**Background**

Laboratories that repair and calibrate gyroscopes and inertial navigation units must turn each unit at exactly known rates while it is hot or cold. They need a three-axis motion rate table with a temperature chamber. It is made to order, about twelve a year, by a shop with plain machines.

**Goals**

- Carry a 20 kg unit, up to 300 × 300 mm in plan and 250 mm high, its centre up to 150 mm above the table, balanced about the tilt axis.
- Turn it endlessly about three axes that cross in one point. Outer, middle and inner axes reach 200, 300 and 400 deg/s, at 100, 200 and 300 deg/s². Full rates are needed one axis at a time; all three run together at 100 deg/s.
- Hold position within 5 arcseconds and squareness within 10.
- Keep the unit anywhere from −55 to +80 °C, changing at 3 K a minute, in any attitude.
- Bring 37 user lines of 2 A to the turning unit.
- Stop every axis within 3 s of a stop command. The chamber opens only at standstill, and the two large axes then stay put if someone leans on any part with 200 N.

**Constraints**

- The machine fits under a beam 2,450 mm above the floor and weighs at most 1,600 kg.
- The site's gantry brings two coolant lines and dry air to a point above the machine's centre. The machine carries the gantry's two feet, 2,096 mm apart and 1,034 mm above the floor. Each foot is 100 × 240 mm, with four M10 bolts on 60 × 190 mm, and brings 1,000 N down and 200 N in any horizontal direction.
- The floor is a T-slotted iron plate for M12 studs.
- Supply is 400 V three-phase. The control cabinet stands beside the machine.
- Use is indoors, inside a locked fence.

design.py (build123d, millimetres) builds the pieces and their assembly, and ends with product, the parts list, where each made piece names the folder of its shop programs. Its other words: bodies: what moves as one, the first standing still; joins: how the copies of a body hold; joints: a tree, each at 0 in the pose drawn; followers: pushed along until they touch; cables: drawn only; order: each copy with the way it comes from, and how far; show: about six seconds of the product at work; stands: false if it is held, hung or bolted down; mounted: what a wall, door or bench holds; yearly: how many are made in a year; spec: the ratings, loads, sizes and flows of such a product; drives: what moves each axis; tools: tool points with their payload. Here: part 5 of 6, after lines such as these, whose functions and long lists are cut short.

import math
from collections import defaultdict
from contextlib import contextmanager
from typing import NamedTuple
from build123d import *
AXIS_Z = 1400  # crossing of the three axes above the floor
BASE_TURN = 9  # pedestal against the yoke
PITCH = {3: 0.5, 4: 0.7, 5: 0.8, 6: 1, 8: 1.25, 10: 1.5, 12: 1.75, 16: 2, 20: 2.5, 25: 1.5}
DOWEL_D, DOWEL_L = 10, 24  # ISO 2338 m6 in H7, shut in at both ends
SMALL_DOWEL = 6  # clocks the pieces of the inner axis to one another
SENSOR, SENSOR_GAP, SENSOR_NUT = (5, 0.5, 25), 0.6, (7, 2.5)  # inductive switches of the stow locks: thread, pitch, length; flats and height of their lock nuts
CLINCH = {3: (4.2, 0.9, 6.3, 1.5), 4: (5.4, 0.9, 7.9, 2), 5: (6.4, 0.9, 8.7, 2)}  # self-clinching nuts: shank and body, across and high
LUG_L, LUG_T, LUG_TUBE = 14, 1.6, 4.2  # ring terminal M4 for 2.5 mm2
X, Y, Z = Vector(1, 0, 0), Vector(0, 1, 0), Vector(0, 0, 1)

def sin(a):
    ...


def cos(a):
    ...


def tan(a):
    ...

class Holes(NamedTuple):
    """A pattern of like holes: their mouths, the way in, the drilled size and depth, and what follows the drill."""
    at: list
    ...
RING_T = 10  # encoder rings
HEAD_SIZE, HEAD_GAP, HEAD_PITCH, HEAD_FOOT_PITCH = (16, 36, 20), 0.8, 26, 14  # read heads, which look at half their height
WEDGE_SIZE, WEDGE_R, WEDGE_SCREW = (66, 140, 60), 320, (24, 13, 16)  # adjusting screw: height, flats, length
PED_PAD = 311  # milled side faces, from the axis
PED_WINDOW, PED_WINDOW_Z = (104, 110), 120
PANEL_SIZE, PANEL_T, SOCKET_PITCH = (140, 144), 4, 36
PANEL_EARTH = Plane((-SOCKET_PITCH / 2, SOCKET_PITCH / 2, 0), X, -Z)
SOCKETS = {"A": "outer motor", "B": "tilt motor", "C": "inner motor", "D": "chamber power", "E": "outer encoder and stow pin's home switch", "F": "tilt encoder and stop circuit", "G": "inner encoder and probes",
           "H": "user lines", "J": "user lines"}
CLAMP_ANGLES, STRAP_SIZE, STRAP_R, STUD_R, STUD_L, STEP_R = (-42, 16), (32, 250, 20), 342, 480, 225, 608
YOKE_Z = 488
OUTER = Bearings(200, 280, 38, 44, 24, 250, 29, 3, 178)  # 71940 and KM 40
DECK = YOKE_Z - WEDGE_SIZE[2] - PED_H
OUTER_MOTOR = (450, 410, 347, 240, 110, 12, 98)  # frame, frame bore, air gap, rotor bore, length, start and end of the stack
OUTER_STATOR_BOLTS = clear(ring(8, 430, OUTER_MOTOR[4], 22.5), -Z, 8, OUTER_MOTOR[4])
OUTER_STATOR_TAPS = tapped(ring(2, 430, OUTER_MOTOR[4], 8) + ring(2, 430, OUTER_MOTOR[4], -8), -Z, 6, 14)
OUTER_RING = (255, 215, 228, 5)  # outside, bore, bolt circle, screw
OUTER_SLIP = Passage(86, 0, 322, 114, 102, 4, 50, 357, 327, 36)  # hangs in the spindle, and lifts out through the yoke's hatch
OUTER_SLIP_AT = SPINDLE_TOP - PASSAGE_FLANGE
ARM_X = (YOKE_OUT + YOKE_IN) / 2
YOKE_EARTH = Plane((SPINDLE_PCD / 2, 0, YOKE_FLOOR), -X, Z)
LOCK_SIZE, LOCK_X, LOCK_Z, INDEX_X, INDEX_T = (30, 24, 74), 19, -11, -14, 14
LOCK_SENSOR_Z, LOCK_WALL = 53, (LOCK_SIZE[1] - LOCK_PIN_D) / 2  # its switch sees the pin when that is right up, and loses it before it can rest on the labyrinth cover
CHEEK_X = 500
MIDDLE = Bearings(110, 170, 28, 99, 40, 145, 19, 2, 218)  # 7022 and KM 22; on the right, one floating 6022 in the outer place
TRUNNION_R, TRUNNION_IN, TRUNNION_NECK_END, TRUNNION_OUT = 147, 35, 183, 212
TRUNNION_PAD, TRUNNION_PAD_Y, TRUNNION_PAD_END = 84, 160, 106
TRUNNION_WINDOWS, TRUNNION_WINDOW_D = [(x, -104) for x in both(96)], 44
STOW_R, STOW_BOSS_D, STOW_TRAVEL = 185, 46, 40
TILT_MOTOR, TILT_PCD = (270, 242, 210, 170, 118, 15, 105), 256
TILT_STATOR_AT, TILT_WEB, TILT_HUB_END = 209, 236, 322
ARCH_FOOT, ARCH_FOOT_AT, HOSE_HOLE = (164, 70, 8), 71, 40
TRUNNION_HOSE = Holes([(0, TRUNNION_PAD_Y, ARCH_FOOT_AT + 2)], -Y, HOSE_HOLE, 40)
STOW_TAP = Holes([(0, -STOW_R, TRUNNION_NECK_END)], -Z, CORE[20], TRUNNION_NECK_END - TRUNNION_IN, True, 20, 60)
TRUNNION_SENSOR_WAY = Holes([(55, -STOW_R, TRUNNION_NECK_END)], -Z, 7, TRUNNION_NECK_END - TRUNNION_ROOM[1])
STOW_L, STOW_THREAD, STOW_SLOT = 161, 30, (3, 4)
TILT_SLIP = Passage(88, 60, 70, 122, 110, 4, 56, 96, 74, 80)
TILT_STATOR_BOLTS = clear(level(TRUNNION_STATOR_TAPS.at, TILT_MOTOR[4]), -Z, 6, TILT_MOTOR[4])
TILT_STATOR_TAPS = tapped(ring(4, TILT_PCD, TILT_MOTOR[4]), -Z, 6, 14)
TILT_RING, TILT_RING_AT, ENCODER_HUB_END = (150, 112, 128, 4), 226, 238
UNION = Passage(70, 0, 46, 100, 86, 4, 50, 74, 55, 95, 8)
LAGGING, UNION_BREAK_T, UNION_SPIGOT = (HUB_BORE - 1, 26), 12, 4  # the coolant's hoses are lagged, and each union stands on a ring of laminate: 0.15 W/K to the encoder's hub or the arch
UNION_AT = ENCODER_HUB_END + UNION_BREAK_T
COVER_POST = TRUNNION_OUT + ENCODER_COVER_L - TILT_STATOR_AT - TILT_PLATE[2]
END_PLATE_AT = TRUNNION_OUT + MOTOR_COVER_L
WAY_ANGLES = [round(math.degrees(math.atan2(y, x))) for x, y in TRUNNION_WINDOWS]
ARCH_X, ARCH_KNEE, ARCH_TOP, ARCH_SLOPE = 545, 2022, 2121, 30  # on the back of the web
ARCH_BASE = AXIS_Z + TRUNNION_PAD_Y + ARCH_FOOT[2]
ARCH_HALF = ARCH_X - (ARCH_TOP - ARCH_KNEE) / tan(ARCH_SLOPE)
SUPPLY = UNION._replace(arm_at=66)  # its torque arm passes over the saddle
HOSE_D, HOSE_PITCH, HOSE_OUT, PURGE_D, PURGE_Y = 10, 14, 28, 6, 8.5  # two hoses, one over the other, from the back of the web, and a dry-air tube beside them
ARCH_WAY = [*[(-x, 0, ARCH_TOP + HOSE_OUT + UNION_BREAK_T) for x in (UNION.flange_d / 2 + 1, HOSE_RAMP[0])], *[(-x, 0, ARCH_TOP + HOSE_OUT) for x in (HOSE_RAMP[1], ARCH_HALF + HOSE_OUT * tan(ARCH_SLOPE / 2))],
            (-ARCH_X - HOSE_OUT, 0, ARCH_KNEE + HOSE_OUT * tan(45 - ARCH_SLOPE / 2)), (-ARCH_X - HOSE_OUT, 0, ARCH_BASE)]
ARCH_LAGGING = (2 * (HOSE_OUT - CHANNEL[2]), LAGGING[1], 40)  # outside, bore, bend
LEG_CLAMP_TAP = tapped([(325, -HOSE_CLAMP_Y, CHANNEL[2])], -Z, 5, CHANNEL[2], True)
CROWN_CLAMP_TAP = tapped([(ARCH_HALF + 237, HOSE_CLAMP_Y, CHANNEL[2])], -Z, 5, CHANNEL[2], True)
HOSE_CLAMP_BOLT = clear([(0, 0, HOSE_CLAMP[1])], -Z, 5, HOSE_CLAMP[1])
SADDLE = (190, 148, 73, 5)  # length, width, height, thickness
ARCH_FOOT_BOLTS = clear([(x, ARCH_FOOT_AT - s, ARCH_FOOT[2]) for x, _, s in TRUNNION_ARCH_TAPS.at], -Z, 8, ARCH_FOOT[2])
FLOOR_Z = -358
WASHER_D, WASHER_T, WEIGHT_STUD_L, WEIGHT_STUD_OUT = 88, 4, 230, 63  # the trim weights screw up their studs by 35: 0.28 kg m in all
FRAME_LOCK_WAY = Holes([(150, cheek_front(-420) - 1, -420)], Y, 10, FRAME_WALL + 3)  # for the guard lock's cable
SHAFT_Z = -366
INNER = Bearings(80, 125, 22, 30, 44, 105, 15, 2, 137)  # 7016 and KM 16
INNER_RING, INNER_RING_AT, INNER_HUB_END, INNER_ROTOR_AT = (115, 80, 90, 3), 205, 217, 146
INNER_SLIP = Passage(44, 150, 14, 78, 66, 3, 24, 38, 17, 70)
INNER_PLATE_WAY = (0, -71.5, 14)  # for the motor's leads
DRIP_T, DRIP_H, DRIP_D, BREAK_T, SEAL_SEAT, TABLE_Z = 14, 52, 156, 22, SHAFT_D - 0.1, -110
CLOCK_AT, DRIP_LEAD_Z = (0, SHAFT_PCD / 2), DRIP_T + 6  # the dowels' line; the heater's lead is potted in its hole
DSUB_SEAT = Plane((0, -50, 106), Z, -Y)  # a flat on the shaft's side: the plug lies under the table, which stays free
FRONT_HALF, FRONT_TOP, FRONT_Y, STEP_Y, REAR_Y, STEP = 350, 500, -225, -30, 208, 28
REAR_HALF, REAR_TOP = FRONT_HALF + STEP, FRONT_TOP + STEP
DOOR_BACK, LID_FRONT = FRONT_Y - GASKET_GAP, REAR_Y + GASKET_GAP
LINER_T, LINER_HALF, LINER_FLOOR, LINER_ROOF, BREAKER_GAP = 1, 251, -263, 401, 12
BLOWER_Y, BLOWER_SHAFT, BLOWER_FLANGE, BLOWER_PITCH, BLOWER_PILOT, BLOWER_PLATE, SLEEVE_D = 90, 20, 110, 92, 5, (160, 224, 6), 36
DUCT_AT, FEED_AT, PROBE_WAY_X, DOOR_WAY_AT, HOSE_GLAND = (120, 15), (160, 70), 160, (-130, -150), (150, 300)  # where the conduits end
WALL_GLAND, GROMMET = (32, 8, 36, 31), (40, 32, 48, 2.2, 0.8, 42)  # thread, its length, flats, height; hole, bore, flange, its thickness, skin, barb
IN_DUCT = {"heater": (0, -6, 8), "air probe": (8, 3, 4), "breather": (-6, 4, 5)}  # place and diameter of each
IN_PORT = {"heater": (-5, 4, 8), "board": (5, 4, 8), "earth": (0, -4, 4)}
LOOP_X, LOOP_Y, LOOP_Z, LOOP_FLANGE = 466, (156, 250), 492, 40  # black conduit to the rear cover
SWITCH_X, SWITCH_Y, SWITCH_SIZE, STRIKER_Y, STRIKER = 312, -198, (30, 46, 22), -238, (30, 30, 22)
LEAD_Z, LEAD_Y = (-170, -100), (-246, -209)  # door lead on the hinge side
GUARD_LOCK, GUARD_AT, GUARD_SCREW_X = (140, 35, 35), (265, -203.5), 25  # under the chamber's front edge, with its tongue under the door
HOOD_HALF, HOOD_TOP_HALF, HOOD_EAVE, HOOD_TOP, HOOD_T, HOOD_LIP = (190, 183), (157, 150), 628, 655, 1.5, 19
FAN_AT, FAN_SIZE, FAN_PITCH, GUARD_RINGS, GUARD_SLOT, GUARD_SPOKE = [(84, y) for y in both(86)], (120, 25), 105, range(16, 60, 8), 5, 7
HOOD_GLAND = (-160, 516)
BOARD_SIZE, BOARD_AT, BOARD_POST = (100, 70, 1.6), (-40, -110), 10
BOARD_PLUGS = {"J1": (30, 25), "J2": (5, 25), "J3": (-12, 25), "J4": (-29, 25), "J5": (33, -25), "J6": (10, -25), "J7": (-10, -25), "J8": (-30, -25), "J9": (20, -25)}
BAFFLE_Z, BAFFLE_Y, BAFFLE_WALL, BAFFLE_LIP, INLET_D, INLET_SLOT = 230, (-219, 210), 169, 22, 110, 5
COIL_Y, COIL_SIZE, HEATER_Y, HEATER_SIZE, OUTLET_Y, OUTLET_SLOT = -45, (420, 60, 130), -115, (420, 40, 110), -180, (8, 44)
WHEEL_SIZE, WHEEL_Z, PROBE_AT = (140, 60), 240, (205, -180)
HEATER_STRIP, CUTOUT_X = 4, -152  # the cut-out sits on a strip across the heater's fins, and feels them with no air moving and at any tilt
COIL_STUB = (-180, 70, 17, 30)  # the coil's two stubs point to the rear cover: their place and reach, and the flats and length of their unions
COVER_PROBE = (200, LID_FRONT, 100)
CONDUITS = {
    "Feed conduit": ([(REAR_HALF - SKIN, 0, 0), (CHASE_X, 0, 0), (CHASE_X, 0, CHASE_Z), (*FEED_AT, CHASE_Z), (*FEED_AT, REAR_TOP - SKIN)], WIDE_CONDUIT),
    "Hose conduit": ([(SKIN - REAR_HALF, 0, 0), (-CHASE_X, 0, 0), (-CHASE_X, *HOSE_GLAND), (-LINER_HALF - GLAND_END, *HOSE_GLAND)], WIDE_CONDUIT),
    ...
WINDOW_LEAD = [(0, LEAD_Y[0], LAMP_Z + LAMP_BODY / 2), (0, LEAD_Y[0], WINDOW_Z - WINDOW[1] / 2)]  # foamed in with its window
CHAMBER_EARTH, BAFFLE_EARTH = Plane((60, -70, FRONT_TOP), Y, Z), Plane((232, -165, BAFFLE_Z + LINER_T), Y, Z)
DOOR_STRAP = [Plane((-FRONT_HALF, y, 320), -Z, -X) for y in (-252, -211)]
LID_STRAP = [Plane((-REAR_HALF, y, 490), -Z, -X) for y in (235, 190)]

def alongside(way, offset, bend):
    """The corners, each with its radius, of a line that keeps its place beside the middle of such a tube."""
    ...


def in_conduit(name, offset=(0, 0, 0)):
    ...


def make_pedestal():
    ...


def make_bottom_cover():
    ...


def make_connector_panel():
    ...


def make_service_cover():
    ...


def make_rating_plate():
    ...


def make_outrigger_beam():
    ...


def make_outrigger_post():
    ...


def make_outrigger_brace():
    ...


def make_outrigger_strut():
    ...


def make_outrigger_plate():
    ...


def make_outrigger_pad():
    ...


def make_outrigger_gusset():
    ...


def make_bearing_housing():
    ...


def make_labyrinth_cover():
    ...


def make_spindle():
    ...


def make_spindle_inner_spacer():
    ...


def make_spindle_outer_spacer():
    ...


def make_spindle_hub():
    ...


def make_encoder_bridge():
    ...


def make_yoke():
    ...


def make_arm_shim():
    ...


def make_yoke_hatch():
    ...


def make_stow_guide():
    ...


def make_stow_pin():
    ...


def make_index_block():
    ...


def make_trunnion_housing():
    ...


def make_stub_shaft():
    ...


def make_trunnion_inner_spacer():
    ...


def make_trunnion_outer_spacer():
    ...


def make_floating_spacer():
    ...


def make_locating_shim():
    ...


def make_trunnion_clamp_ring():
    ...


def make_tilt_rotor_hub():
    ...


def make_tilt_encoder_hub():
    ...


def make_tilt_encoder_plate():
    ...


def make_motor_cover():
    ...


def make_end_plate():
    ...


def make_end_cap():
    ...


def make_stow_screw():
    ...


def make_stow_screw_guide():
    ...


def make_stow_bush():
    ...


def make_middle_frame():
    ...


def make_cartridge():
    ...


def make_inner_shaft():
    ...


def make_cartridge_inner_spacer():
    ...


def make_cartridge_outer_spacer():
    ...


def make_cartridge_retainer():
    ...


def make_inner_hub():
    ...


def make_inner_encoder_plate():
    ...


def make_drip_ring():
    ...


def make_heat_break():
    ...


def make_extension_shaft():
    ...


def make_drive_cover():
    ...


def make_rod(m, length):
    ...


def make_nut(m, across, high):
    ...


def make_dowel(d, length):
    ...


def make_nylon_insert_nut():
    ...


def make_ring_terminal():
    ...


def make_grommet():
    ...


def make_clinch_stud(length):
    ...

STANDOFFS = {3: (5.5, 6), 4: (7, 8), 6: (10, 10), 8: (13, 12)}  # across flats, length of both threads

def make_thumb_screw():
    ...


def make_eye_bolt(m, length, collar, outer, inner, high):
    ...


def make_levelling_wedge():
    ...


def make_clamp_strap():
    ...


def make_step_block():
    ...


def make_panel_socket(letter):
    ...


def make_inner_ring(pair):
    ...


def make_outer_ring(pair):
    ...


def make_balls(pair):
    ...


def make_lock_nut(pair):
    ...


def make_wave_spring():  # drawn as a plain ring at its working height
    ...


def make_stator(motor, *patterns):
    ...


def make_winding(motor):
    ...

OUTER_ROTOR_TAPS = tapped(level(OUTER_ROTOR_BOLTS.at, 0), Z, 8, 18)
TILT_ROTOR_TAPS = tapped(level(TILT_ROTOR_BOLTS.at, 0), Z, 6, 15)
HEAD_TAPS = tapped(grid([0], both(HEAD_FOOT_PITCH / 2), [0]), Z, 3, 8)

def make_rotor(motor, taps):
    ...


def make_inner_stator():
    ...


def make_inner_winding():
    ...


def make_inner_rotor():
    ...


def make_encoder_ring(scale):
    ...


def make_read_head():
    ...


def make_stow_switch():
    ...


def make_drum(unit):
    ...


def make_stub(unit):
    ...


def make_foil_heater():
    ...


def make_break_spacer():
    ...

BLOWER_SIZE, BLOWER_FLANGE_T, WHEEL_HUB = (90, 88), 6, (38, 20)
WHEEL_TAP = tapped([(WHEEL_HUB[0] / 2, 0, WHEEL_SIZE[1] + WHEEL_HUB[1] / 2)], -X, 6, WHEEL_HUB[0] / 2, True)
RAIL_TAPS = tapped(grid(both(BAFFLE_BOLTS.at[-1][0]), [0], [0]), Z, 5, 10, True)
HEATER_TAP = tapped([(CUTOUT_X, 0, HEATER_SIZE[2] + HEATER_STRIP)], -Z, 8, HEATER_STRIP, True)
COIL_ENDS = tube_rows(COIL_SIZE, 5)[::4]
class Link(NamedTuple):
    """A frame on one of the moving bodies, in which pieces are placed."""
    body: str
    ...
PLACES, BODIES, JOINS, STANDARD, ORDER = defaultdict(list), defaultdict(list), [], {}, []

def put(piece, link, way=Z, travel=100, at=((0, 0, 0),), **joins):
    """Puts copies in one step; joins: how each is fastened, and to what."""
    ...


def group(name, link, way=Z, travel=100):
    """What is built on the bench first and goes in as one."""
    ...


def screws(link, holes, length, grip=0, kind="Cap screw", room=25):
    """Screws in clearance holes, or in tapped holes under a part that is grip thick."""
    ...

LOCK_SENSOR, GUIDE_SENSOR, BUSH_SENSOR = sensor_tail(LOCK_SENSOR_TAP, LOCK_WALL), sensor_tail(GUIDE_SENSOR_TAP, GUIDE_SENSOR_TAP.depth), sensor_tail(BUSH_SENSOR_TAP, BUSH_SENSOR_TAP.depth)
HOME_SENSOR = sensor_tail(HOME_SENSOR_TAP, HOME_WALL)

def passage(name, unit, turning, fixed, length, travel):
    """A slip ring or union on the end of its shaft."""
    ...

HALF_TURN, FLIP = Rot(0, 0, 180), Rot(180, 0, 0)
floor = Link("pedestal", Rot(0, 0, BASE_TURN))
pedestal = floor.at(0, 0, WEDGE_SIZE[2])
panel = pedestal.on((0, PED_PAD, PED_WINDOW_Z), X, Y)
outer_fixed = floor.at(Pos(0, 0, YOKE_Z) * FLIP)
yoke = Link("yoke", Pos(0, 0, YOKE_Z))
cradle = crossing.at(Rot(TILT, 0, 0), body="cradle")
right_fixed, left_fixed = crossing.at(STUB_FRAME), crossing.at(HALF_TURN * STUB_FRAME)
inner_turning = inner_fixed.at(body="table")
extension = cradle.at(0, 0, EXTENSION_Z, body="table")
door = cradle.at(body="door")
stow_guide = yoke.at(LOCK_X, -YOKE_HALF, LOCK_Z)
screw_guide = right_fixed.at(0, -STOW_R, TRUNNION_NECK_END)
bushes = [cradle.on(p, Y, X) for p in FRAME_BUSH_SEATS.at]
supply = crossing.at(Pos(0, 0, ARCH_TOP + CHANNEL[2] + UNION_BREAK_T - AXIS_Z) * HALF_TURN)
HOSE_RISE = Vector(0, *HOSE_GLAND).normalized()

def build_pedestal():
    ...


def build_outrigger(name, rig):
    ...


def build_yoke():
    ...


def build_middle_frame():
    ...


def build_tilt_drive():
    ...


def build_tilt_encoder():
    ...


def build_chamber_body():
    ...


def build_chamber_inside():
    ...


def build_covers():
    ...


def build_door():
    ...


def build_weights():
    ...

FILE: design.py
def build_arch():
    sides = [Link("yoke", turn) for turn in (Pos(), HALF_TURN)]
    feet = [side.on((CHEEK_X + ARCH_FOOT_AT, 0, AXIS_Z + TRUNNION_PAD_Y), Y, Z) for side in sides]
    top, left_leg = sides[0].on((ARCH_HALF, 0, ARCH_TOP), -X, Z), sides[1].on((ARCH_X, 0, ARCH_BASE), Z, X)
    with group("arch", yoke):
        crown = put("Arch crown", top)
        put("Arch saddle", sides[0].at(0, 0, ARCH_TOP - SADDLE[3]), -Z, weld=crown)
        for side, foot in zip(sides, feet):
            haunch = put("Arch haunch", side.on((ARCH_X, 0, ARCH_KNEE), (-cos(ARCH_SLOPE), 0, sin(ARCH_SLOPE)), (sin(ARCH_SLOPE), 0, cos(ARCH_SLOPE))), Y, 130, weld=crown)
            leg = put("Arch leg", side.on((ARCH_X, 0, ARCH_BASE), Z, X), Y, 130, weld=haunch)
            put("Arch foot", foot, -Z, weld=leg)
    for foot in feet:
        screws(foot, ARCH_FOOT_BOLTS, 20)
    put("Arch lagging", sides[0], Z - X, 120, glue=["Arch foot-2"])
    for clamp in (top.at(Pos(*CROWN_CLAMP_TAP.at[0]) * HALF_TURN), left_leg.at(*LEG_CLAMP_TAP.at[0])):
        put("Hose clamp", clamp)
        screws(clamp, HOSE_CLAMP_BOLT, 8)
    put("Union heat break", supply.at(0, 0, -UNION_BREAK_T))
    # The union's stub stands still: its torque arm and its three lines go to the site's gantry, which stands on the outriggers' pads and is not part of the machine.
    passage("Supply union", SUPPLY, supply, supply.at(Rot(0, 0, BASE_TURN - 90), body="supply stub"), 22, 100)


build_pedestal()
build_outrigger("right outrigger", floor)
build_outrigger("left outrigger", floor.at(HALF_TURN))
build_yoke()
build_middle_frame()
build_tilt_drive()
build_chamber_body()
build_tilt_encoder()
build_chamber_inside()
build_covers()
build_door()
build_weights()
build_arch()


# ================================================================ materials, bought parts, cables
BLUE, CREAM, BRIGHT, BLACK = "#0a3f9e paint", "#e4ded2 paint", "stainless steel", "blackened steel"
MADE = {
    ("cast iron", BLUE): ["Pedestal", "Bearing housing"],
    ("cast iron", CREAM): ["Yoke", "Trunnion housing"],
    ("aluminium A356", CREAM): ["Middle frame"],
    ("mild steel S235", BLUE): ["Bottom cover", "Connector panel", "Service cover", "Outrigger plate", "Outrigger beam", "Outrigger strut", "Outrigger post", "Outrigger brace", "Outrigger pad", "Outrigger gusset",
                                "Arch crown", "Arch saddle", "Arch haunch", "Arch leg", "Arch foot"],
    ("mild steel S235", CREAM): ["Yoke hatch", "Encoder cover end", "Joint frame", "Eye plate", "Floor bar", "Blower plate"],
    ("mild steel S235", BLACK): ["Front weight", "Rear weight", "Right side weight", "Left side weight", "Counterweight", "Stow screw guide"],
    ("mild steel S235", "zinc steel"): ["Encoder bridge", "Tilt encoder plate", "Inner encoder plate"],
    ("steel DC01", CREAM): ["Motor cover", "Encoder cover", "Drive cover", "Front shell", "Rear shell", "Rear cover", "Door", "Fan housing"],
    ("aluminium 6061-T6", BLUE): ["Labyrinth cover"],
    ("steel C45", "steel"): ["Spindle inner spacer", "Spindle outer spacer", "Trunnion inner spacer", "Trunnion outer spacer", "Floating spacer", "Locating shim", "Arm shim", "Trunnion clamp ring", "Tilt rotor hub",
                             "Tilt encoder hub", "Cartridge", "Cartridge inner spacer", "Cartridge outer spacer", "Cartridge retainer", "Inner hub"],
    ("steel C45", "nickel"): ["Trim weight", "Stow guide", "Index block", "Stow bush", "Stow screw"],
    ("alloy steel 42CrMo4", "nickel"): ["Stow pin"],
    ("alloy steel 42CrMo4", BLUE): ["Spindle"],
    ("alloy steel 42CrMo4", CREAM): ["Stub shaft"],
    ("stainless steel 304", BRIGHT): ["Inner shaft", "Drip ring", "Extension shaft", "Table lid", "Seal ring", "Liner floor", "Liner roof", "Baffle", "Door liner", "Rear cover liner", "Window frame", "Switch striker"],
    ("aluminium 6061-T6", "aluminium"): ["End plate", "End cap", "Spindle hub"],
    ("aluminium 6061-T6", "dark grey anodised aluminium"): ["Table"],
    ("aluminium 5052-H32", "black paint"): ["Rating plate"],
    ("phenolic laminate", "#6b4424 plastic"): ["Heat break", "Union heat break", "Shaft collar", "Seal carrier", "Liner post", "Cover post", "Blower sleeve"],
    ("ABS", "white plastic"): ["Weight washer"],
    ("PC", "dark grey plastic"): ["Breaker frame"],
    ("acrylic", "#101c48 plastic"): ["Door panel"],
    ("silicone", "#241c44 rubber"): ["Table gasket"],
    ("FR4", "green"): ["Interface board"],
}


def male(d, length, pitch=None, start=0):
    return [{"male": True, "d": d, "pitch": pitch or PITCH[d], "from": [0, 0, start], "to": [0, 0, start - length]}]


def female(holes, pitch=None):
    return [{"male": False, "d": holes.tap, "pitch": pitch or holes.pitch or PITCH[holes.tap], "from": list(p), "to": list(Vector(p) + holes.way * holes.thread)} for p in holes.at]


def axial(d, start, length):
    return Holes([(0, 0, start)], Z, d, length, tap=d, thread=length)


def shaft_thread(pair):
    return male(pair.bore, pair.end - pair.back - 4, pair.nut_pitch, pair.end)


def unit(name, parts):
    """A bought unit: each part with its material, finish, grams and threads."""
    return {piece: {"bought": name, **dict(zip(("material", "finish", "grams", "threads"), data))} for piece, data in parts.items()}


def bearing_unit(name, pair, number, nut, grams):
    steel, text = ("bearing steel", "ground steel"), f"angular contact ball bearing {number} P4, {pair.bore} x {pair.od} x {pair.width}, greased"
    return {**unit(text, {f"{name} bearing outer ring": (*steel, grams[0]), f"{name} bearing balls": (*steel, grams[1]), f"{name} bearing inner ring": (*steel, grams[2])}),
            **unit(f"lock nut {nut}, M{pair.bore} x {pair.nut_pitch}, with locking insert", {f"{name} lock nut": ("steel", BLACK, grams[3], female(axial(pair.bore, 0, pair.nut_width), pair.nut_pitch))})}


def motor_unit(name, text, grams, stator_threads=(), rotor_threads=()):
    return unit(text, {f"{name} stator": ("laminated silicon steel", "steel", grams[0], list(stator_threads)), f"{name} winding": ("copper, potted", "copper", grams[1]),
                       f"{name} rotor": ("steel ring with neodymium magnets", "nickel", grams[2], list(rotor_threads))})


def passage_unit(name, text, material, grams):
    return unit(text, {f"{name} drum": (material, "aluminium", grams[0]), f"{name} stub": (material, "steel", grams[1])})


def standoff_unit(m, length, grams):
    across, stud = STANDOFFS[m]
    return unit(f"male-female hexagon standoff M{m} x {length} + {stud}, {across} across flats, steel", {f"Standoff M{m}x{length}": ("steel", "zinc steel", grams, male(m, stud) + female(axial(m, length - stud, stud)))})


STANDARD |= {"Weight stud": f"ROD M16x{WEIGHT_STUD_L}", "Nylon-insert nut": "ISO10511 M4", "Nut M12": "ISO4032 M12", "Nut M16": "ISO4032 M16",
             "Thin nut M8": "ISO4035 M8", "Thin nut M12": "ISO4035 M12x1.5", "Thin nut M20": "ISO4035 M20x1.5", "Set screw M4x8": "ISO4026 M4x8", "Set screw M6x10": "ISO4026 M6x10",
             "Set screw M20x20": "ISO4026 M20x20", "Fan stud": "STUD M4x35", "Earth stud": "STUD M4x12", "Cable gland": "GLAND M12",
             **{f"Clinch nut M{m}": f"CLINCH M{m}" for m in CLINCH}}
# Cap screws are class 12.9 in zinc flake, but for the stainless ones that reach into the cold. Every screw and stud on a moving body is set with thread locker, which isn't listed
FINISHES = {**{piece: "zinc steel" for piece in STANDARD if piece.startswith("Cap screw")}, **{f"Cap screw {size}": BRIGHT for size in ("M4x22", "M4x30", "M6x16", "M8x120", "M10x120")},
            "Cap screw M8x35": BLACK, "Cap screw M8x55": BLACK, "Cap screw M12x40": CREAM, "Nut M12": BLACK, "Nut M16": "zinc steel", "Cable gland": "black plastic"}
BOUGHT = {
    **{piece: {"bought": size, "finish": FINISHES.get(piece, BRIGHT)} for piece, size in STANDARD.items()},
    **bearing_unit("Spindle", OUTER, "71940", "KM 40", (2780, 1230, 2150, 3400)),
    **bearing_unit("Trunnion", MIDDLE, "7022", "KM 22", (1000, 430, 720, 900)),
    **unit("deep groove ball bearing 6022 P5, 110 x 170 x 28, greased", {f"Floating bearing {part}": ("bearing steel", "ground steel", grams) for part, grams in (("outer ring", 920), ("balls", 370), ("inner ring", 660))}),
    **bearing_unit("Cartridge", INNER, "7016", "KM 16", (400, 180, 290, 380)),
    **motor_unit("Outer", "torque motor 450 x 110, 400 V, 300 N m, 500 N m peak, 16 A peak, thermistor", (40000, 13500, 31000), female(OUTER_STATOR_TAPS), female(OUTER_ROTOR_TAPS)),
    **motor_unit("Tilt", "torque motor 270 x 118, 400 V, 185 N m, 400 N m peak, 19 A peak, thermistor", (14500, 5500, 7700), female(TILT_STATOR_TAPS), female(TILT_ROTOR_TAPS)),
    **motor_unit("Inner", "frameless torque motor 150 x 25, bore 98, 9 N m, 25 N m peak, 6 A peak, thermistor", (880, 710, 600)),
    **unit("absolute angle encoder ring 255 x 215, 26 bit", {"Outer encoder ring": ("stainless steel", "ground steel", 1130)}),
    **unit("absolute angle encoder ring 150 x 112, 26 bit", {"Tilt encoder ring": ("stainless steel", "ground steel", 600)}),
    **unit("absolute angle encoder ring 115 x 80, 26 bit", {"Inner encoder ring": ("stainless steel", "ground steel", 410)}),
    **unit("optical encoder read head, 5 V 0.25 A, BiSS-C", {"Read head": ("aluminium", "black paint", 20, female(HEAD_TAPS))}),
    **unit("inductive proximity switch M5 x 0.5 x 25, flush, 1.5 mm, PNP, 24 V", {"Stow switch": ("stainless steel", BRIGHT, 4, male(SENSOR[0], SENSOR[2], SENSOR[1]))}),
    **unit("lock nut M5 x 0.5 for proximity switches, 7 across flats", {"Switch nut": ("stainless steel", BRIGHT, 0.4, female(axial(SENSOR[0], 0, SENSOR_NUT[1]), SENSOR[1]))}),
    **passage_unit("Outer slip ring", "slip ring 86 x 322, 18 ways 20 A 500 V and 96 ways 2 A, gold contacts", "aluminium", (4200, 700)),
    **passage_unit("Tilt slip ring", "slip ring 88 x 130, 10 ways 16 A 500 V and 72 ways 2 A, gold contacts", "aluminium", (2000, 350)),
    **passage_unit("Inner slip ring", "slip ring 44 x 164, 42 ways 2 A, gold contacts", "aluminium", (620, 110)),
    **passage_unit("Rotary union", "rotary union, 2 passages of 8 mm, 10 bar, -70 to 100 C", "stainless steel", (1300, 560)),
    **passage_unit("Supply union", "rotary union, 2 passages of 8 mm and 1 of 4 mm, 10 bar, -70 to 100 C", "stainless steel", (1300, 560)),
    **standoff_unit(3, 10, 2), **standoff_unit(4, 10, 3), **standoff_unit(4, 40, 13), **standoff_unit(6, 25, 17), **standoff_unit(6, COVER_POST, 71), **standoff_unit(8, 90, 103),
    **unit("levelling wedge 140 x 66 x 60, 20 kN", {"Levelling wedge": ("cast iron", "black paint", 3900)}),
    **unit("step clamp 250 x 32 x 20 for M12", {"Clamp strap": ("steel", BLACK, 900)}),
    **unit("clamping stud DIN 6379 M12 x 225, for the floor plate's T-slots", {"Clamp stud": ("steel", BLACK, 200, male(12, STUD_L - 100))}),
    **unit("step block 117", {"Step block": ("steel", BLACK, 980)}),
    **{f"Panel socket {letter}": {"bought": f"M23 panel socket, coding {letter}, M25 x 1.5, {'4 power and 4 signal pins, 630 V 28 A' if letter < 'E' else '19 signal pins'}, for the {use}",
                                  "material": "brass", "finish": "nickel", "grams": 70, "threads": male(25, 10)} for letter, use in SOCKETS.items()},
    **unit("brass-tipped set screw M8 x 25", {"Set screw M8x25": ("stainless steel", BRIGHT, 7, male(8, 25))}),
    **unit("eye bolt DIN580 M16, 700 kg, steel C15E", {"Pedestal eye": ("forged steel C15E", BLACK, 273, male(16, 27))}),
    **unit("eye bolt DIN580 M10, 230 kg, stainless A2", {"Chamber eye": ("stainless steel", BRIGHT, 92, male(10, 17))}),
    **unit("knurled thumb screw M5 x 16, with collar, head 20 x 11.5", {"Thumb screw": ("stainless steel 303", BRIGHT, 16, male(5, 16))}),
    **unit("wave spring washer for bearing 6022, 170 x 152, 4 free, 3 fitted, 800 N", {"Wave spring": ("spring steel", BLACK, 40)}),
    **unit("conduit fitting M20 x 1.5 for 16 mm conduit", {"Conduit fitting": ("PA6", "black plastic", 14, male(20, 13, 1.5))}),
    **unit("conduit fitting M20 x 1.5 for 16 mm conduit, square flange 40", {"Flanged conduit fitting": ("PA6", "black plastic", 17, male(20, 13, 1.5))}),
    **{name: {"bought": f"corrugated conduit {size[0]} x {size[1]}, -60 to 130 C, cut to length for the {name.split()[0].lower()}", "material": "PA12", "finish": "black plastic",
              "grams": round(size[0] * sum(map(math.dist, way, way[1:])) / 280)} for name, (way, size) in CONDUITS.items()},
    **unit("closed-cell insulating tube 26 x 9, EPDM foam, -70 to 125 C, 1 m", {"Arch lagging": ("foam", "black foam", 70)}),
    **unit("closed-cell insulating tube 26 x 8.5, EPDM foam, -70 to 125 C, 354 long", {"Stub lagging": ("foam", "black foam", 22)}),
    **unit("zirconia spacer sleeve 18 x 8.5 x 22, faces ground in sets", {"Break spacer": ("zirconia", "white plastic", 26)}),
    **unit("PTFE lip shaft seal 110 x 130 x 12", {"Lip seal": ("PTFE", "dark grey plastic", 40)}),
    **unit("push-in rubber grommet for a 14 mm hole, 14 x 9", {"Grommet": ("rubber", "black rubber", 1)}),
    **{piece: {"bought": f"push-in membrane grommet with a barb, for a 40 mm hole in 2 mm sheet, {what}", "material": "rubber", "finish": "black rubber", "grams": 7, "flexible": True}
       for piece, what in (("Duct grommet", "pierced for two cables and a tube"), ("Cable grommet", "pierced for three cables"), ("Hose grommet", "pierced for two hoses"), ("Foam plug", "unpierced"))},
    **unit("multi-hole cable gland M32 x 1.5, silicone insert 8 + 5 + 4, -60 to 180 C, IP68", {"Roof gland": ("stainless steel", BRIGHT, 130, male(*WALL_GLAND[:2], 1.5))}),
    **unit("multi-hole cable gland M32 x 1.5, silicone insert 2 x 10, -60 to 180 C, IP68", {"Hose gland": ("stainless steel", BRIGHT, 130, male(*WALL_GLAND[:2], 1.5))}),
    **unit("gland lock nut M32 x 1.5, 36 across flats", {"Gland nut": ("stainless steel", BRIGHT, 9, female(axial(WALL_GLAND[0], 0, 4), 1.5))}),
    **unit("half saddle clamp for 44 mm, one M5 screw", {"Hose clamp": ("steel", "zinc steel", 28)}),
    **unit("bare ring terminal 2.5 mm2, M4", {"Ring terminal": ("copper, tinned", "tin", 1.2)}),
    **unit("self-adhesive sealing strip 20 x 8, extra-soft closed-cell silicone foam, 11 kPa at 30%, -60 to 200 C", {"Inner gasket": ("silicone foam", "#241c44 rubber", 70)}),
    **unit("self-adhesive sealing strip 12 x 8, extra-soft closed-cell silicone foam, 11 kPa at 30%, -60 to 200 C", {"Outer gasket": ("silicone foam", "#241c44 rubber", 52)}),
    **unit("foil heater ring 144 x 112, 24 V 40 W, self-regulating", {"Foil heater": ("polyimide", "#b8741a plastic", 5)}),
    **unit("sealed D-sub socket, 37 pins, shell size C, 2 A, IP67", {"User socket": ("steel", "nickel", 18)}),
    **unit("D-sub jack post, 4-40 UNC on an M3 x 6 stud", {"Jack post": ("brass", "nickel", 1, male(3, 6))}),
    **unit("two-part polyisocyanurate foam resin, good to 140 C, poured into the walls, 40 kg/m3", {"Chamber foam": ("polyisocyanurate foam resin", "#e8d9a0 foam", 4800)}),
    **unit("two-part polyisocyanurate foam resin, good to 140 C, poured into the door, 40 kg/m3", {"Door foam": ("polyisocyanurate foam resin", "#e8d9a0 foam", 2200)}),
    **unit("two-part polyisocyanurate foam resin, good to 140 C, poured into the cover, 40 kg/m3", {"Cover foam": ("polyisocyanurate foam resin", "#e8d9a0 foam", 1600)}),
    **unit("heated window 244 x 182, five panes, 24 V 20 W, self-regulating", {"Window": ("glass", "#050507 plastic", 3000)}),
    **unit("LED chamber lamp 84, 24 V 3 W", {"Door lamp": ("stainless steel", "#6c6c80 plastic", 260)}),
    **unit("butt hinge 100 x 75, stainless steel", {"Hinge fixed leaf": ("stainless steel", BRIGHT, 140), "Hinge moving leaf": ("stainless steel", BRIGHT, 90)}),
    **unit("quarter-turn compression latch for oven doors, with keeper", {"Latch case": ("zinc", "chrome", 380), "Latch handle": ("steel", "black plastic", 240), "Latch keeper": ("zinc", "chrome", 110)}),
    **unit("toggle latch 85 x 30, wire bail, 1000 N, with catch plate", {"Toggle base": ("steel", "zinc steel", 22), "Toggle lever": ("steel", "#d81e28 plastic", 26), "Toggle bail": ("steel", "zinc steel", 9), "Toggle catch": ("steel", "zinc steel", 12)}),
    **unit("plunger limit switch, sprung, closed when pressed in, 24 V 3 A", {"Door switch": ("zinc", "#4a4a66 paint", 80), "Switch plunger": ("stainless steel", BRIGHT, 12)}),
    **unit("guard locking switch 140 x 35 x 35 with its tongue, locked by a spring and freed by 24 V 0.3 A, 1400 N, two positive-break contacts",
           {"Guard lock": ("PA6-GF30", "black plastic", 300), "Guard tongue": ("stainless steel", BRIGHT, 45)}),
    **unit("axial fan 120 x 120 x 25, 24 V 4 W, 135 m3/h", {"Fan": ("PBT", "black plastic", 170)}),

    **unit("long-shaft blower motor, brushless, 24 V 90 W, 2800 rpm, shaft 20, with a contact that closes above 2000 rpm", {"Blower motor": ("aluminium", "aluminium", 1500), "Blower shaft": ("stainless steel", BRIGHT, 740)}),
    **unit("blower wheel 140 x 60, bore 20", {"Blower wheel": ("stainless steel", BRIGHT, 570, female(WHEEL_TAP._replace(thread=(WHEEL_HUB[0] - BLOWER_SHAFT) / 2)))}),
    **unit("finned cooling coil 420 x 60 x 130, 3 kW, 10 bar, with two 10 mm compression unions", {"Cooling coil": ("copper", "copper", 2700, female(RAIL_TAPS))}),
    **unit("finned air heater 420 x 40 x 110, 230 V 3000 W, earthed", {"Heater": ("stainless steel", BRIGHT, 2200, female(RAIL_TAPS) + female(HEATER_TAP))}),
    **unit("Pt1000 temperature probe M8, 4 x 50", {"Probe": ("stainless steel", BRIGHT, 18, male(8, 10))}),
    **unit("thermal cut-out 280 C, stays open until the mains is switched off, 230 V 16 A, stud M8", {"Cut-out": ("ceramic", "white plastic", 16, male(8, 10))}),
}
CUT_THREADS = {"Spindle": shaft_thread(OUTER), "Stub shaft": shaft_thread(MIDDLE), "Inner shaft": shaft_thread(INNER), "Stow screw": male(20, STOW_THREAD, start=STOW_L),
               "Trunnion housing": female(STOW_TAP)}


def cable(d, *legs, finish="black rubber"):
    """A cable through the corners of its way, each leg a link and points on it, bent to 3.2 diameters unless a corner gives its radius."""
    stops = [(link.body, Vector(link.point(p[:3]))) for link, *points in legs for p in points]
    bends = [p[3] if len(p) > 3 else 3.2 * d for _, *points in legs for p in points]
    ways = [(b - a).normalized() for (_, a), (_, b) in zip(stops, stops[1:])]
    through = [(*stops[0], ways[0])]
    for (body, p), bend, into, out in zip(stops[1:], bends[1:], ways, ways[1:]):
        lead = bend * tan(into.get_angle(out) / 2)
        through += [(body, p - into * lead, into), (body, p + out * lead, out)] if lead > 1 else [(body, p, out)]
    return {"d": d, "finish": finish, "through": [[body, [round(c, 2) for c in p], [round(c, 4) for c in way]] for body, p, way in [*through, (*stops[-1], ways[-1])]]}


def along_the_yoke(side, y):
    """From the outer slip ring along the beam and up one arm into its trunnion housing."""
    return [(yoke, (side * 12, y, -OUTER_SLIP_AT), (side * 12, y, 122), (side * 330, y, 122), (side * ARM_X, y, 225)), (right_fixed if side > 0 else left_fixed, (side * y, -265, ARM_X - CHEEK_X))]


def up_the_arm(side, y, x, low, *points):
    """On through one of the housing's windows."""
    return [*along_the_yoke(side, y), (right_fixed if side > 0 else left_fixed, (0.72 * x, -200, ARM_X - CHEEK_X), (x, low, ARM_X - CHEEK_X), *points)]


def in_way(window, aside, r, station):
    angle = WAY_ANGLES[window]
    return (r * cos(angle) - aside * sin(angle), r * sin(angle) + aside * cos(angle), station)


def past_the_stator(y, window, aside, *points):
    """Up the right arm, and along the outside of the tilt motor; points: radius and station."""
    return up_the_arm(1, y, *in_way(window, aside, WAY_OUT, 0)[:2], *[in_way(window, aside, *p) for p in points])


def to_tilt_slip_ring(y, window, aside):
    return past_the_stator(y, window, aside, (WAY_OUT, END_PLATE_AT - 2), (88, END_PLATE_AT - 2), (88, TILT_STUB), (math.sqrt((TILT_SLIP.stub_d / 2) ** 2 - aside ** 2), TILT_STUB))


def down_the_cheek(y, z, x_out, y_out):
    """From the tilt slip ring through the stub shaft, down the right cheek and along the beam."""
    return (cradle, (TILT_DRUM, y, z), (440, y, z), (440, y, -410), (330, y + math.copysign(60, y_out), -440 + z), (x_out, y_out, -440 + z))


def in_duct(name, z):
    return (DUCT_AT[0] + IN_DUCT[name][0], DUCT_AT[1] + IN_DUCT[name][1], z)


def into_the_chamber(name, high):
    """From the tilt slip ring through the stub shaft and the feed conduit, to a height under the fan housing."""
    y, z, _ = IN_PORT[name]
    way = in_conduit("Feed conduit", (0, y, z))
    return (cradle, (TILT_DRUM, y, z), *way, (*way[-1][:2], high))


def from_plug(plug, high, *points):
    x, y = map(sum, zip(BOARD_AT, BOARD_PLUGS[plug]))
    return (cradle, (x, y, FRONT_TOP + BOARD_POST + BOARD_SIZE[2]), (x, y, high), *points)


def down_the_duct(plug, high, name, z):
    return from_plug(plug, high, in_duct(name, high), in_duct(name, z))


def to_lug(link, face, lead):
    """The last stretch of an earth wire, into its ring terminal."""
    return (link.at(face.location), (LUG_L + lead, 0, LUG_TUBE / 2), (LUG_L, 0, LUG_TUBE / 2))


def earth_wire(link, face, lead, *legs, finish="#9acd32 rubber"):
    return cable(4, *legs, to_lug(link, face, lead), finish=finish)


def earth_strap(moving, faces):
    """A slack loop of earth wire across a seam."""
    link, *points = to_lug(cradle, faces[1], 35)
    return earth_wire(moving, faces[0], 35, (link, *points[::-1]))


def to_outer_slip_ring(column, row, finish):
    """From a socket down to the pedestal's floor and up into the slip ring's stub."""
    x, z, y, low = column * SOCKET_PITCH, PED_WINDOW_Z + row * SOCKET_PITCH, 264 - 14 * row, 32 + 12 * row
    aside = x + 16 * (column < 0)
    return cable(8, (pedestal, (x, SOCKET_Y, z), (x, y, z), (aside, y, low), (12 * column, 12 * row, low), (12 * column, 12 * row, STUB_Z)), finish=finish)


def round_the_boss(side, start, station, aside, end):
    """From the foot of the arch round the left bearing's boss and out by a window."""
    x, y = TRUNNION_WINDOWS[1]
    return (left_fixed, (start, 118, station), *[(side * u, v, station) for u, v in ((44, 115), (86, 86), (118, 32), (118, -50))], *[(side * (x + aside), y + aside, s) for s in (station + 40, end)])


def along_the_arch(offset):
    start, *way = alongside(ARCH_WAY, offset, ARCH_LAGGING[2])
    return (Link("yoke", Pos()), (1 - SUPPLY.d / 2, *start[1:]), *way)


def coolant_hoses(side):
    z, stub = side * HOSE_PITCH / 2, UNION_AT + UNION.stub_end - 6
    across, (x, reach, _, _) = X.cross(HOSE_RISE) * z, COIL_STUB
    way, high = in_conduit("Hose conduit", across), BAFFLE_Z + LINER_T + COIL_ENDS[side < 0][1]
    return [cable(HOSE_D, along_the_arch((0, 0, z)), round_the_boss(1, 0, TRUNNION_HOSE.at[0][2] + z, 6 * side, stub), (left_fixed, (16.5 + 6 * side, -17.5 + 6 * side, stub)), finish="#303030 rubber"),
            cable(HOSE_D, (cradle, (-CHEEK_X - UNION_AT, across.Y, across.Z), *way, (x, *way[-1][1:]), (x, COIL_Y + reach + 25, high), (x, COIL_Y + reach, high)), finish="#303030 rubber")]


SOCKET_Y, SOCKET_LOW = PED_PAD + PANEL_T - 10, PED_WINDOW_Z - SOCKET_PITCH
STUB_Z = YOKE_Z - WEDGE_SIZE[2] - OUTER_SLIP_AT - OUTER_SLIP.stub_end
TILT_STUB, INNER_STUB = TILT_HUB_END + TILT_SLIP.stub_end - 7, SHAFT_Z - INNER_HUB_END - INNER_SLIP.stub_end + 7
TILT_DRUM, WAY_OUT = CHEEK_X + TILT_HUB_END - TILT_SLIP.back, TILT_MOTOR[0] / 2 + 11
TILT_HEAD_AT, INNER_HEAD_Z = TILT_RING_AT + RING_T / 2, SHAFT_Z - INNER_RING_AT - RING_T / 2
LOCK_WAY, CUTOUT_TOP = FRAME_LOCK_WAY.at[0], BAFFLE_Z + LINER_T + HEATER_TAP.at[0][2] + 14
CABLES = [  # each is tied down every 150; ties, plugs and the service loops behind the baffle and the panel are left out
    # pedestal: sockets to the outer motor, its two read heads and the outer slip ring
    cable(10, (pedestal, (-SOCKET_PITCH, SOCKET_Y, SOCKET_LOW), (-SOCKET_PITCH, 188, SOCKET_LOW), (-SOCKET_PITCH, 188, 132)), finish="orange rubber"),
    *[cable(4, (pedestal, (3 * s - SOCKET_PITCH, SOCKET_Y, PED_WINDOW_Z), (3 * s - SOCKET_PITCH, 230, 116), (136 * s, 110, 112), (136 * s, HEAD_SIZE[1] / 2, 112))) for s in (-1, 1)],
    *[to_outer_slip_ring(column, row, "orange rubber") for column, row in ((0, -1), (1, -1), (1, 0))],
    *[to_outer_slip_ring(column, row, "black rubber") for column, row in ((0, 0), (-1, 1), (0, 1), (1, 1))],
    earth_wire(panel, PANEL_EARTH, 22, (pedestal, (-28, SOCKET_Y, 92), (-28, 278, 92), (18, 278, 102))),
    # from the switch that sees the stow pin home, down through the pedestal's top and round its wall to socket E
    cable(3, (outer_fixed, HOME_SENSOR, (LOCK_X, 228, HOME_SENSOR[2]), (LOCK_X, 228, DECK - 4), (LOCK_X, 264, DECK - 4)),
          (pedestal, (LOCK_X, -264, 36), (-190, -190, 36), (-268, 0, 36), (-190, 190, 36), (-50, 268, 36), (-50, 268, 118), (-43.5, SOCKET_Y, 120))),
    # yoke: up the right arm the tilt motor, then to the tilt slip ring signals, user lines, 24 V, heater and inner motor; up the left the tilt encoder
    earth_wire(yoke, YOKE_EARTH, 28, (yoke, (40, 0, -OUTER_SLIP_AT))),
    cable(9, *past_the_stator(-8, 0, 10, (WAY_OUT, 262), (TILT_MOTOR[0] / 2 - 0.5, 290)), finish="orange rubber"),
    *[cable(d, *to_tilt_slip_ring(y, window, aside), finish=finish)
      for d, y, window, aside, finish in ((8, -28, 0, -10, "black rubber"), (9, -18, 0, 0, "black rubber"), (7, 8, 1, -9, "black rubber"), (8, 18, 1, 0, "orange rubber"), (8, 28, 1, 9, "orange rubber"))],
    *[cable(4, *up_the_arm(-1, -8 * s, 84 * s, -104, (84 * s, -104, TILT_HEAD_AT + 4), (84 * s, -HEAD_SIZE[1] / 2, TILT_HEAD_AT))) for s in (-1, 1)],
    cable(3, (stow_guide, LOCK_SENSOR), (yoke, (LOCK_X, -90.6, LOCK_Z + LOCK_SENSOR_Z), (LOCK_X, -90.6, 75), (LOCK_X, -36, 75), (LOCK_X, -36, -OUTER_SLIP_AT))),
    cable(3, *along_the_yoke(1, 37), (right_fixed, *[(*TRUNNION_SENSOR_WAY.at[0][:2], s) for s in (ARM_X - CHEEK_X, TRUNNION_NECK_END + GUIDE_SENSOR[2])]), (screw_guide, GUIDE_SENSOR)),
    *coolant_hoses(-1), *coolant_hoses(1),
    # Air with a dew point of -70 C flows into the encoder's cover and out through the left housing, so nothing condenses on the union, the encoder or the hoses there.
    cable(PURGE_D, along_the_arch((0, PURGE_Y, 0)), round_the_boss(-1, -PURGE_Y, TRUNNION_HOSE.at[0][2], 4, UNION_AT + 10), finish="white plastic"),
    # middle frame: inner motor, its read heads, the inner slip ring, the guard lock and the stow bush's switch
    cable(8, down_the_cheek(-11, -7, -5, 131), (cradle, (-5, 131, -604), (0, -INNER_PLATE_WAY[1], -604), (0, -INNER_PLATE_WAY[1], SHAFT_Z - 180.5)), finish="orange rubber"),
    *[cable(4, down_the_cheek(4 * s, -17, 3 * s, 141), (cradle, (3 * s, 141, INNER_HEAD_Z), (66 * s, 90, INNER_HEAD_Z), (66 * s, HEAD_SIZE[1] / 2, INNER_HEAD_Z))) for s in (-1, 1)],
    cable(9, down_the_cheek(11, -7, 5, 131), (cradle, (5, 131, INNER_STUB), (0, INNER_SLIP.stub_d / 2, INNER_STUB))),
    cable(6, down_the_cheek(0, -11, 260, -60), (cradle, (LOCK_WAY[0], -60, LOCK_WAY[2]), (LOCK_WAY[0], GUARD_AT[1], LOCK_WAY[2]), *[(x, GUARD_AT[1], FLOOR_Z - GUARD_LOCK[2] / 2) for x in (LOCK_WAY[0], GUARD_AT[0] - GUARD_LOCK[0] / 2)])),
    cable(3, (cradle, (TILT_DRUM, -16, 2), (455, -16, 2), (455, 0, -STOW_R)), (bushes[0], BUSH_SENSOR)),
    # table: user lines and the drip ring's heater
    cable(9, (inner_turning, (0, -10, INNER_HUB_END - INNER_SLIP.back)), (extension, (0, 10, DSUB_SEAT.origin.Z), (0, DSUB_SEAT.origin.Y + 10, DSUB_SEAT.origin.Z))),
    cable(2.5, (inner_turning, (12, 0, INNER_HUB_END - INNER_SLIP.back), (12, 0, -DRIP_LEAD_Z), (62, 0, -DRIP_LEAD_Z), (69, 0, -DRIP_T - 0.5))),
    # chamber: heater behind its cut-out, both on glass-braided leads, and the interface board with all that hangs on it
    cable(8, into_the_chamber("heater", 568), (cradle, in_duct("heater", 568), in_duct("heater", 325), (238, DUCT_AT[1] - 6, 325), (238, HEATER_Y, 325), (HEATER_SIZE[0] / 2, HEATER_Y, 325)), finish="white glass fibre"),
    earth_wire(cradle, BAFFLE_EARTH, 26, (cradle, (HEATER_SIZE[0] / 2, HEATER_Y - 10, 290), (BAFFLE_EARTH.origin.X, HEATER_Y - 10, 290)), finish="copper"),  # bare, for the heat
    earth_wire(cradle, CHAMBER_EARTH, 15, into_the_chamber("earth", 548), (cradle, (CHAMBER_EARTH.origin.X, -41, 548))),
    cable(5, (cradle, in_duct("breather", 360), in_duct("breather", 545)), finish="white plastic"),  # a PTFE tube, open at both ends: it keeps the sealed cavity at the room's pressure
    earth_strap(door, DOOR_STRAP), earth_strap(cradle, LID_STRAP),
    cable(5, (cradle, (-HEATER_SIZE[0] / 2, HEATER_Y, 325), (-232, HEATER_Y, 325), (-232, HEATER_Y, 382), (CUTOUT_X, HEATER_Y, 382), (CUTOUT_X, HEATER_Y, CUTOUT_TOP)), finish="white glass fibre"),
    cable(8, into_the_chamber("board", 600), (cradle, *from_plug("J1", 600)[:0:-1])),
    *[cable(3, from_plug(plug, 612, (x - 20, y - 59, 612), (x - 20, y - 59, HOOD_TOP - HOOD_T - FAN_SIZE[1]))) for plug, (x, y) in zip(("J3", "J4"), FAN_AT)],
    cable(5, from_plug("J2", 560, (-20, BLOWER_Y - 40, 560))),
    cable(3, from_plug("J9", 575, (-8, BLOWER_Y - 44, 575))),
    cable(5, from_plug("J5", 545, (120, HOOD_GLAND[0], 545), (155, *HOOD_GLAND), (235, *HOOD_GLAND), (285, -145, 520), (SWITCH_X, -150, 511), (SWITCH_X, SWITCH_Y + SWITCH_SIZE[1] / 2, 511))),
    cable(4, down_the_duct("J6", 570, "air probe", 350), (cradle, (222, DUCT_AT[1], 350), (222, -140, 350), (*PROBE_AT, 350), (*PROBE_AT, BAFFLE_Z + 17))),
    cable(4, from_plug("J7", 585, (PROBE_WAY_X, LOOP_Y[0], 585), *in_conduit("Probe conduit"), (REAR_HALF + 10, LOOP_Y[0], LOOP_Z))),
    cable(14, (cradle, (REAR_HALF + 10, LOOP_Y[0], LOOP_Z), (LOOP_X, LOOP_Y[0], LOOP_Z), (LOOP_X, LOOP_Y[1], LOOP_Z), (REAR_HALF + 10, LOOP_Y[1], LOOP_Z))),
    cable(4, (cradle, (REAR_HALF + 10, LOOP_Y[1], LOOP_Z), *in_conduit("Cover conduit")[:-1], (COVER_PROBE[0], LID_FRONT + 17, COVER_PROBE[2]))),
    cable(5, from_plug("J8", 545, (*DOOR_WAY_AT, 545), *in_conduit("Lead conduit"), (-392, LEAD_Y[1], LEAD_Z[1])), (door, (-392, LEAD_Y[0], LEAD_Z[0]), *in_conduit("Door conduit"))),
    cable(4, (door, *WINDOW_LEAD)),
]


def copies(piece, shape):
    return [place * shape for place in PLACES[piece]]


def joint(name, kind, on, moves, link, axis, at=(0, 0, 0), **words):
    return {"name": name, "type": kind, "on": on, "moves": moves, "at": link.point(at), "axis": link.way(axis), **words}


if __name__ == "__main__":
    assembly = Compound(children=[
        *copies("Levelling wedge", make_levelling_wedge()),  # Levelling wedge
        *copies("Pedestal", make_pedestal()),  # Pedestal
        *copies("Bearing housing", make_bearing_housing()),  # Bearing housing
        *copies("Spindle bearing outer ring", make_outer_ring(OUTER)),  # Spindle bearing outer ring
        *copies("Spindle bearing balls", make_balls(OUTER)),  # Spindle bearing balls
        *copies("Spindle bearing inner ring", make_inner_ring(OUTER)),  # Spindle bearing inner ring
        *copies("Spindle outer spacer", make_spindle_outer_spacer()),  # Spindle outer spacer
        *copies("Spindle inner spacer", make_spindle_inner_spacer()),  # Spindle inner spacer
        *copies("Spindle", make_spindle()),  # Spindle
        *copies("Spindle lock nut", make_lock_nut(OUTER)),  # Spindle lock nut
        *copies("Labyrinth cover", make_labyrinth_cover()),  # Labyrinth cover
        *copies("Spindle hub", make_spindle_hub()),  # Spindle hub
        *copies("Outer rotor", make_rotor(OUTER_MOTOR, OUTER_ROTOR_TAPS)),  # Outer rotor
        *copies("Outer stator", make_stator(OUTER_MOTOR, OUTER_STATOR_BOLTS, OUTER_STATOR_TAPS)),  # Outer stator
        *copies("Outer winding", make_winding(OUTER_MOTOR)),  # Outer winding
        *copies("Outer encoder ring", make_encoder_ring(OUTER_RING)),  # Outer encoder ring
        *copies("Encoder bridge", make_encoder_bridge()),  # Encoder bridge
        *copies("Read head", make_read_head()),  # Read head
        *copies("Outer slip ring drum", make_drum(OUTER_SLIP)),  # Outer slip ring drum
        *copies("Outer slip ring stub", make_stub(OUTER_SLIP)),  # Outer slip ring stub
        *copies("Connector panel", make_connector_panel()),  # Connector panel
        *copies("Earth stud", make_clinch_stud(12)),  # Earth stud
        *copies("Ring terminal", make_ring_terminal()),  # Ring terminal
        *copies("Nylon-insert nut", make_nylon_insert_nut()),  # Nylon-insert nut
        *copies("Panel socket A", make_panel_socket("A")),  # Panel socket A
        *copies("Panel socket B", make_panel_socket("B")),  # Panel socket B
        *copies("Panel socket C", make_panel_socket("C")),  # Panel socket C
        *copies("Panel socket D", make_panel_socket("D")),  # Panel socket D
        *copies("Panel socket E", make_panel_socket("E")),  # Panel socket E
        *copies("Panel socket F", make_panel_socket("F")),  # Panel socket F
        *copies("Panel socket G", make_panel_socket("G")),  # Panel socket G
        *copies("Panel socket H", make_panel_socket("H")),  # Panel socket H
        *copies("Panel socket J", make_panel_socket("J")),  # Panel socket J
        *copies("Service cover", make_service_cover()),  # Service cover
        *copies("Bottom cover", make_bottom_cover()),  # Bottom cover
        *copies("Pedestal eye", make_eye_bolt(16, 27, 35, 63, 35, 62)),  # Pedestal eye
        *copies("Rating plate", make_rating_plate()),  # Rating plate
        *copies("Step block", make_step_block()),  # Step block
        *copies("Clamp stud", make_rod(12, STUD_L)),  # Clamp stud
        *copies("Clamp strap", make_clamp_strap()),  # Clamp strap
        *copies("Nut M12", make_nut(12, 18, 10.8)),  # Nut M12
        *copies("Outrigger plate", make_outrigger_plate()),  # Outrigger plate
        *copies("Outrigger beam", make_outrigger_beam()),  # Outrigger beam
        *copies("Outrigger strut", make_outrigger_strut()),  # Outrigger strut
        *copies("Outrigger post", make_outrigger_post()),  # Outrigger post
        *copies("Outrigger brace", make_outrigger_brace()),  # Outrigger brace
        *copies("Outrigger pad", make_outrigger_pad()),  # Outrigger pad
        *copies("Outrigger gusset", make_outrigger_gusset()),  # Outrigger gusset
        *copies("Dowel", make_dowel(DOWEL_D, DOWEL_L)),  # Dowel
        *copies("Dowel 10x32", make_dowel(DOWEL_D, 32)),  # Dowel 10x32
        *copies("Dowel 6x20", make_dowel(SMALL_DOWEL, 20)),  # Dowel 6x20
        *copies("Dowel 6x40", make_dowel(SMALL_DOWEL, 40)),  # Dowel 6x40
        *copies("Yoke", make_yoke()),  # Yoke
        *copies("Yoke hatch", make_yoke_hatch()),  # Yoke hatch
        *copies("Arm shim", make_arm_shim()),  # Arm shim
        *copies("Stow guide", make_stow_guide()),  # Stow guide
        *copies("Stow pin", make_stow_pin()),  # Stow pin
        *copies("Thumb screw", make_thumb_screw()),  # Thumb screw
        *copies("Stow switch", make_stow_switch()),  # Stow switch
        *copies("Switch nut", make_nut(SENSOR[0], *SENSOR_NUT)),  # Switch nut
        *copies("Index block", make_index_block()),  # Index block
        *copies("Middle frame", make_middle_frame()),  # Middle frame
        *copies("Stow bush", make_stow_bush()),  # Stow bush
        *copies("Cartridge", make_cartridge()),  # Cartridge
        *copies("Cartridge bearing outer ring", make_outer_ring(INNER)),  # Cartridge bearing outer ring
        *copies("Cartridge bearing balls", make_balls(INNER)),  # Cartridge bearing balls
        *copies("Cartridge bearing inner ring", make_inner_ring(INNER)),  # Cartridge bearing inner ring
        *copies("Cartridge outer spacer", make_cartridge_outer_spacer()),  # Cartridge outer spacer
        *copies("Cartridge inner spacer", make_cartridge_inner_spacer()),  # Cartridge inner spacer
        *copies("Cartridge retainer", make_cartridge_retainer()),  # Cartridge retainer
        *copies("Inner shaft", make_inner_shaft()),  # Inner shaft
        *copies("Cartridge lock nut", make_lock_nut(INNER)),  # Cartridge lock nut
        *copies("Inner stator", make_inner_stator()),  # Inner stator
        *copies("Inner winding", make_inner_winding()),  # Inner winding
        *copies("Inner hub", make_inner_hub()),  # Inner hub
        *copies("Inner rotor", make_inner_rotor()),  # Inner rotor
        *copies("Inner encoder plate", make_inner_encoder_plate()),  # Inner encoder plate
        *copies("Grommet", make_grommet()),  # Grommet
        *copies("Inner encoder ring", make_encoder_ring(INNER_RING)),  # Inner encoder ring
        *copies("Inner slip ring drum", make_drum(INNER_SLIP)),  # Inner slip ring drum
        *copies("Inner slip ring stub", make_stub(INNER_SLIP)),  # Inner slip ring stub
        *copies("Drive cover", make_drive_cover()),  # Drive cover
        *copies("Drip ring", make_drip_ring()),  # Drip ring
        *copies("Foil heater", make_foil_heater()),  # Foil heater
        *copies("Heat break", make_heat_break()),  # Heat break
        *copies("Break spacer", make_break_spacer()),  # Break spacer
        *copies("Extension shaft", make_extension_shaft()),  # Extension shaft
        *copies("Stub shaft", make_stub_shaft()),  # Stub shaft
        *copies("Trunnion housing", make_trunnion_housing()),  # Trunnion housing
        *copies("Locating shim", make_locating_shim()),  # Locating shim
        *copies("Trunnion bearing outer ring", make_outer_ring(MIDDLE)),  # Trunnion bearing outer ring
        *copies("Trunnion bearing balls", make_balls(MIDDLE)),  # Trunnion bearing balls
        *copies("Trunnion bearing inner ring", make_inner_ring(MIDDLE)),  # Trunnion bearing inner ring
        *copies("Trunnion outer spacer", make_trunnion_outer_spacer()),  # Trunnion outer spacer
        *copies("Trunnion inner spacer", make_trunnion_inner_spacer()),  # Trunnion inner spacer
        *copies("Trunnion clamp ring", make_trunnion_clamp_ring()),  # Trunnion clamp ring
        *copies("Trunnion lock nut", make_lock_nut(MIDDLE)),  # Trunnion lock nut
        *copies("Floating spacer", make_floating_spacer()),  # Floating spacer
        *copies("Floating bearing outer ring", make_outer_ring(MIDDLE)),  # Floating bearing outer ring
        *copies("Floating bearing balls", make_balls(MIDDLE)),  # Floating bearing balls
        *copies("Floating bearing inner ring", make_inner_ring(MIDDLE)),  # Floating bearing inner ring
        *copies("Wave spring", make_wave_spring()),  # Wave spring
        *copies("Tilt rotor hub", make_tilt_rotor_hub()),  # Tilt rotor hub
        *copies("Tilt rotor", make_rotor(TILT_MOTOR, TILT_ROTOR_TAPS)),  # Tilt rotor
        *copies("Tilt stator", make_stator(TILT_MOTOR, TILT_STATOR_BOLTS, TILT_STATOR_TAPS)),  # Tilt stator
        *copies("Tilt winding", make_winding(TILT_MOTOR)),  # Tilt winding
        *copies("Motor cover", make_motor_cover()),  # Motor cover
        *copies("End plate", make_end_plate()),  # End plate
        *copies("Tilt slip ring drum", make_drum(TILT_SLIP)),  # Tilt slip ring drum
        *copies("Tilt slip ring stub", make_stub(TILT_SLIP)),  # Tilt slip ring stub
        *copies("End cap", make_end_cap()),  # End cap
        *copies("Stow screw", make_stow_screw()),  # Stow screw
        *copies("Stow screw guide", make_stow_screw_guide()),  # Stow screw guide
        *copies("Tilt encoder plate", make_tilt_encoder_plate()),  # Tilt encoder plate
        *copies("Tilt encoder hub", make_tilt_encoder_hub()),  # Tilt encoder hub
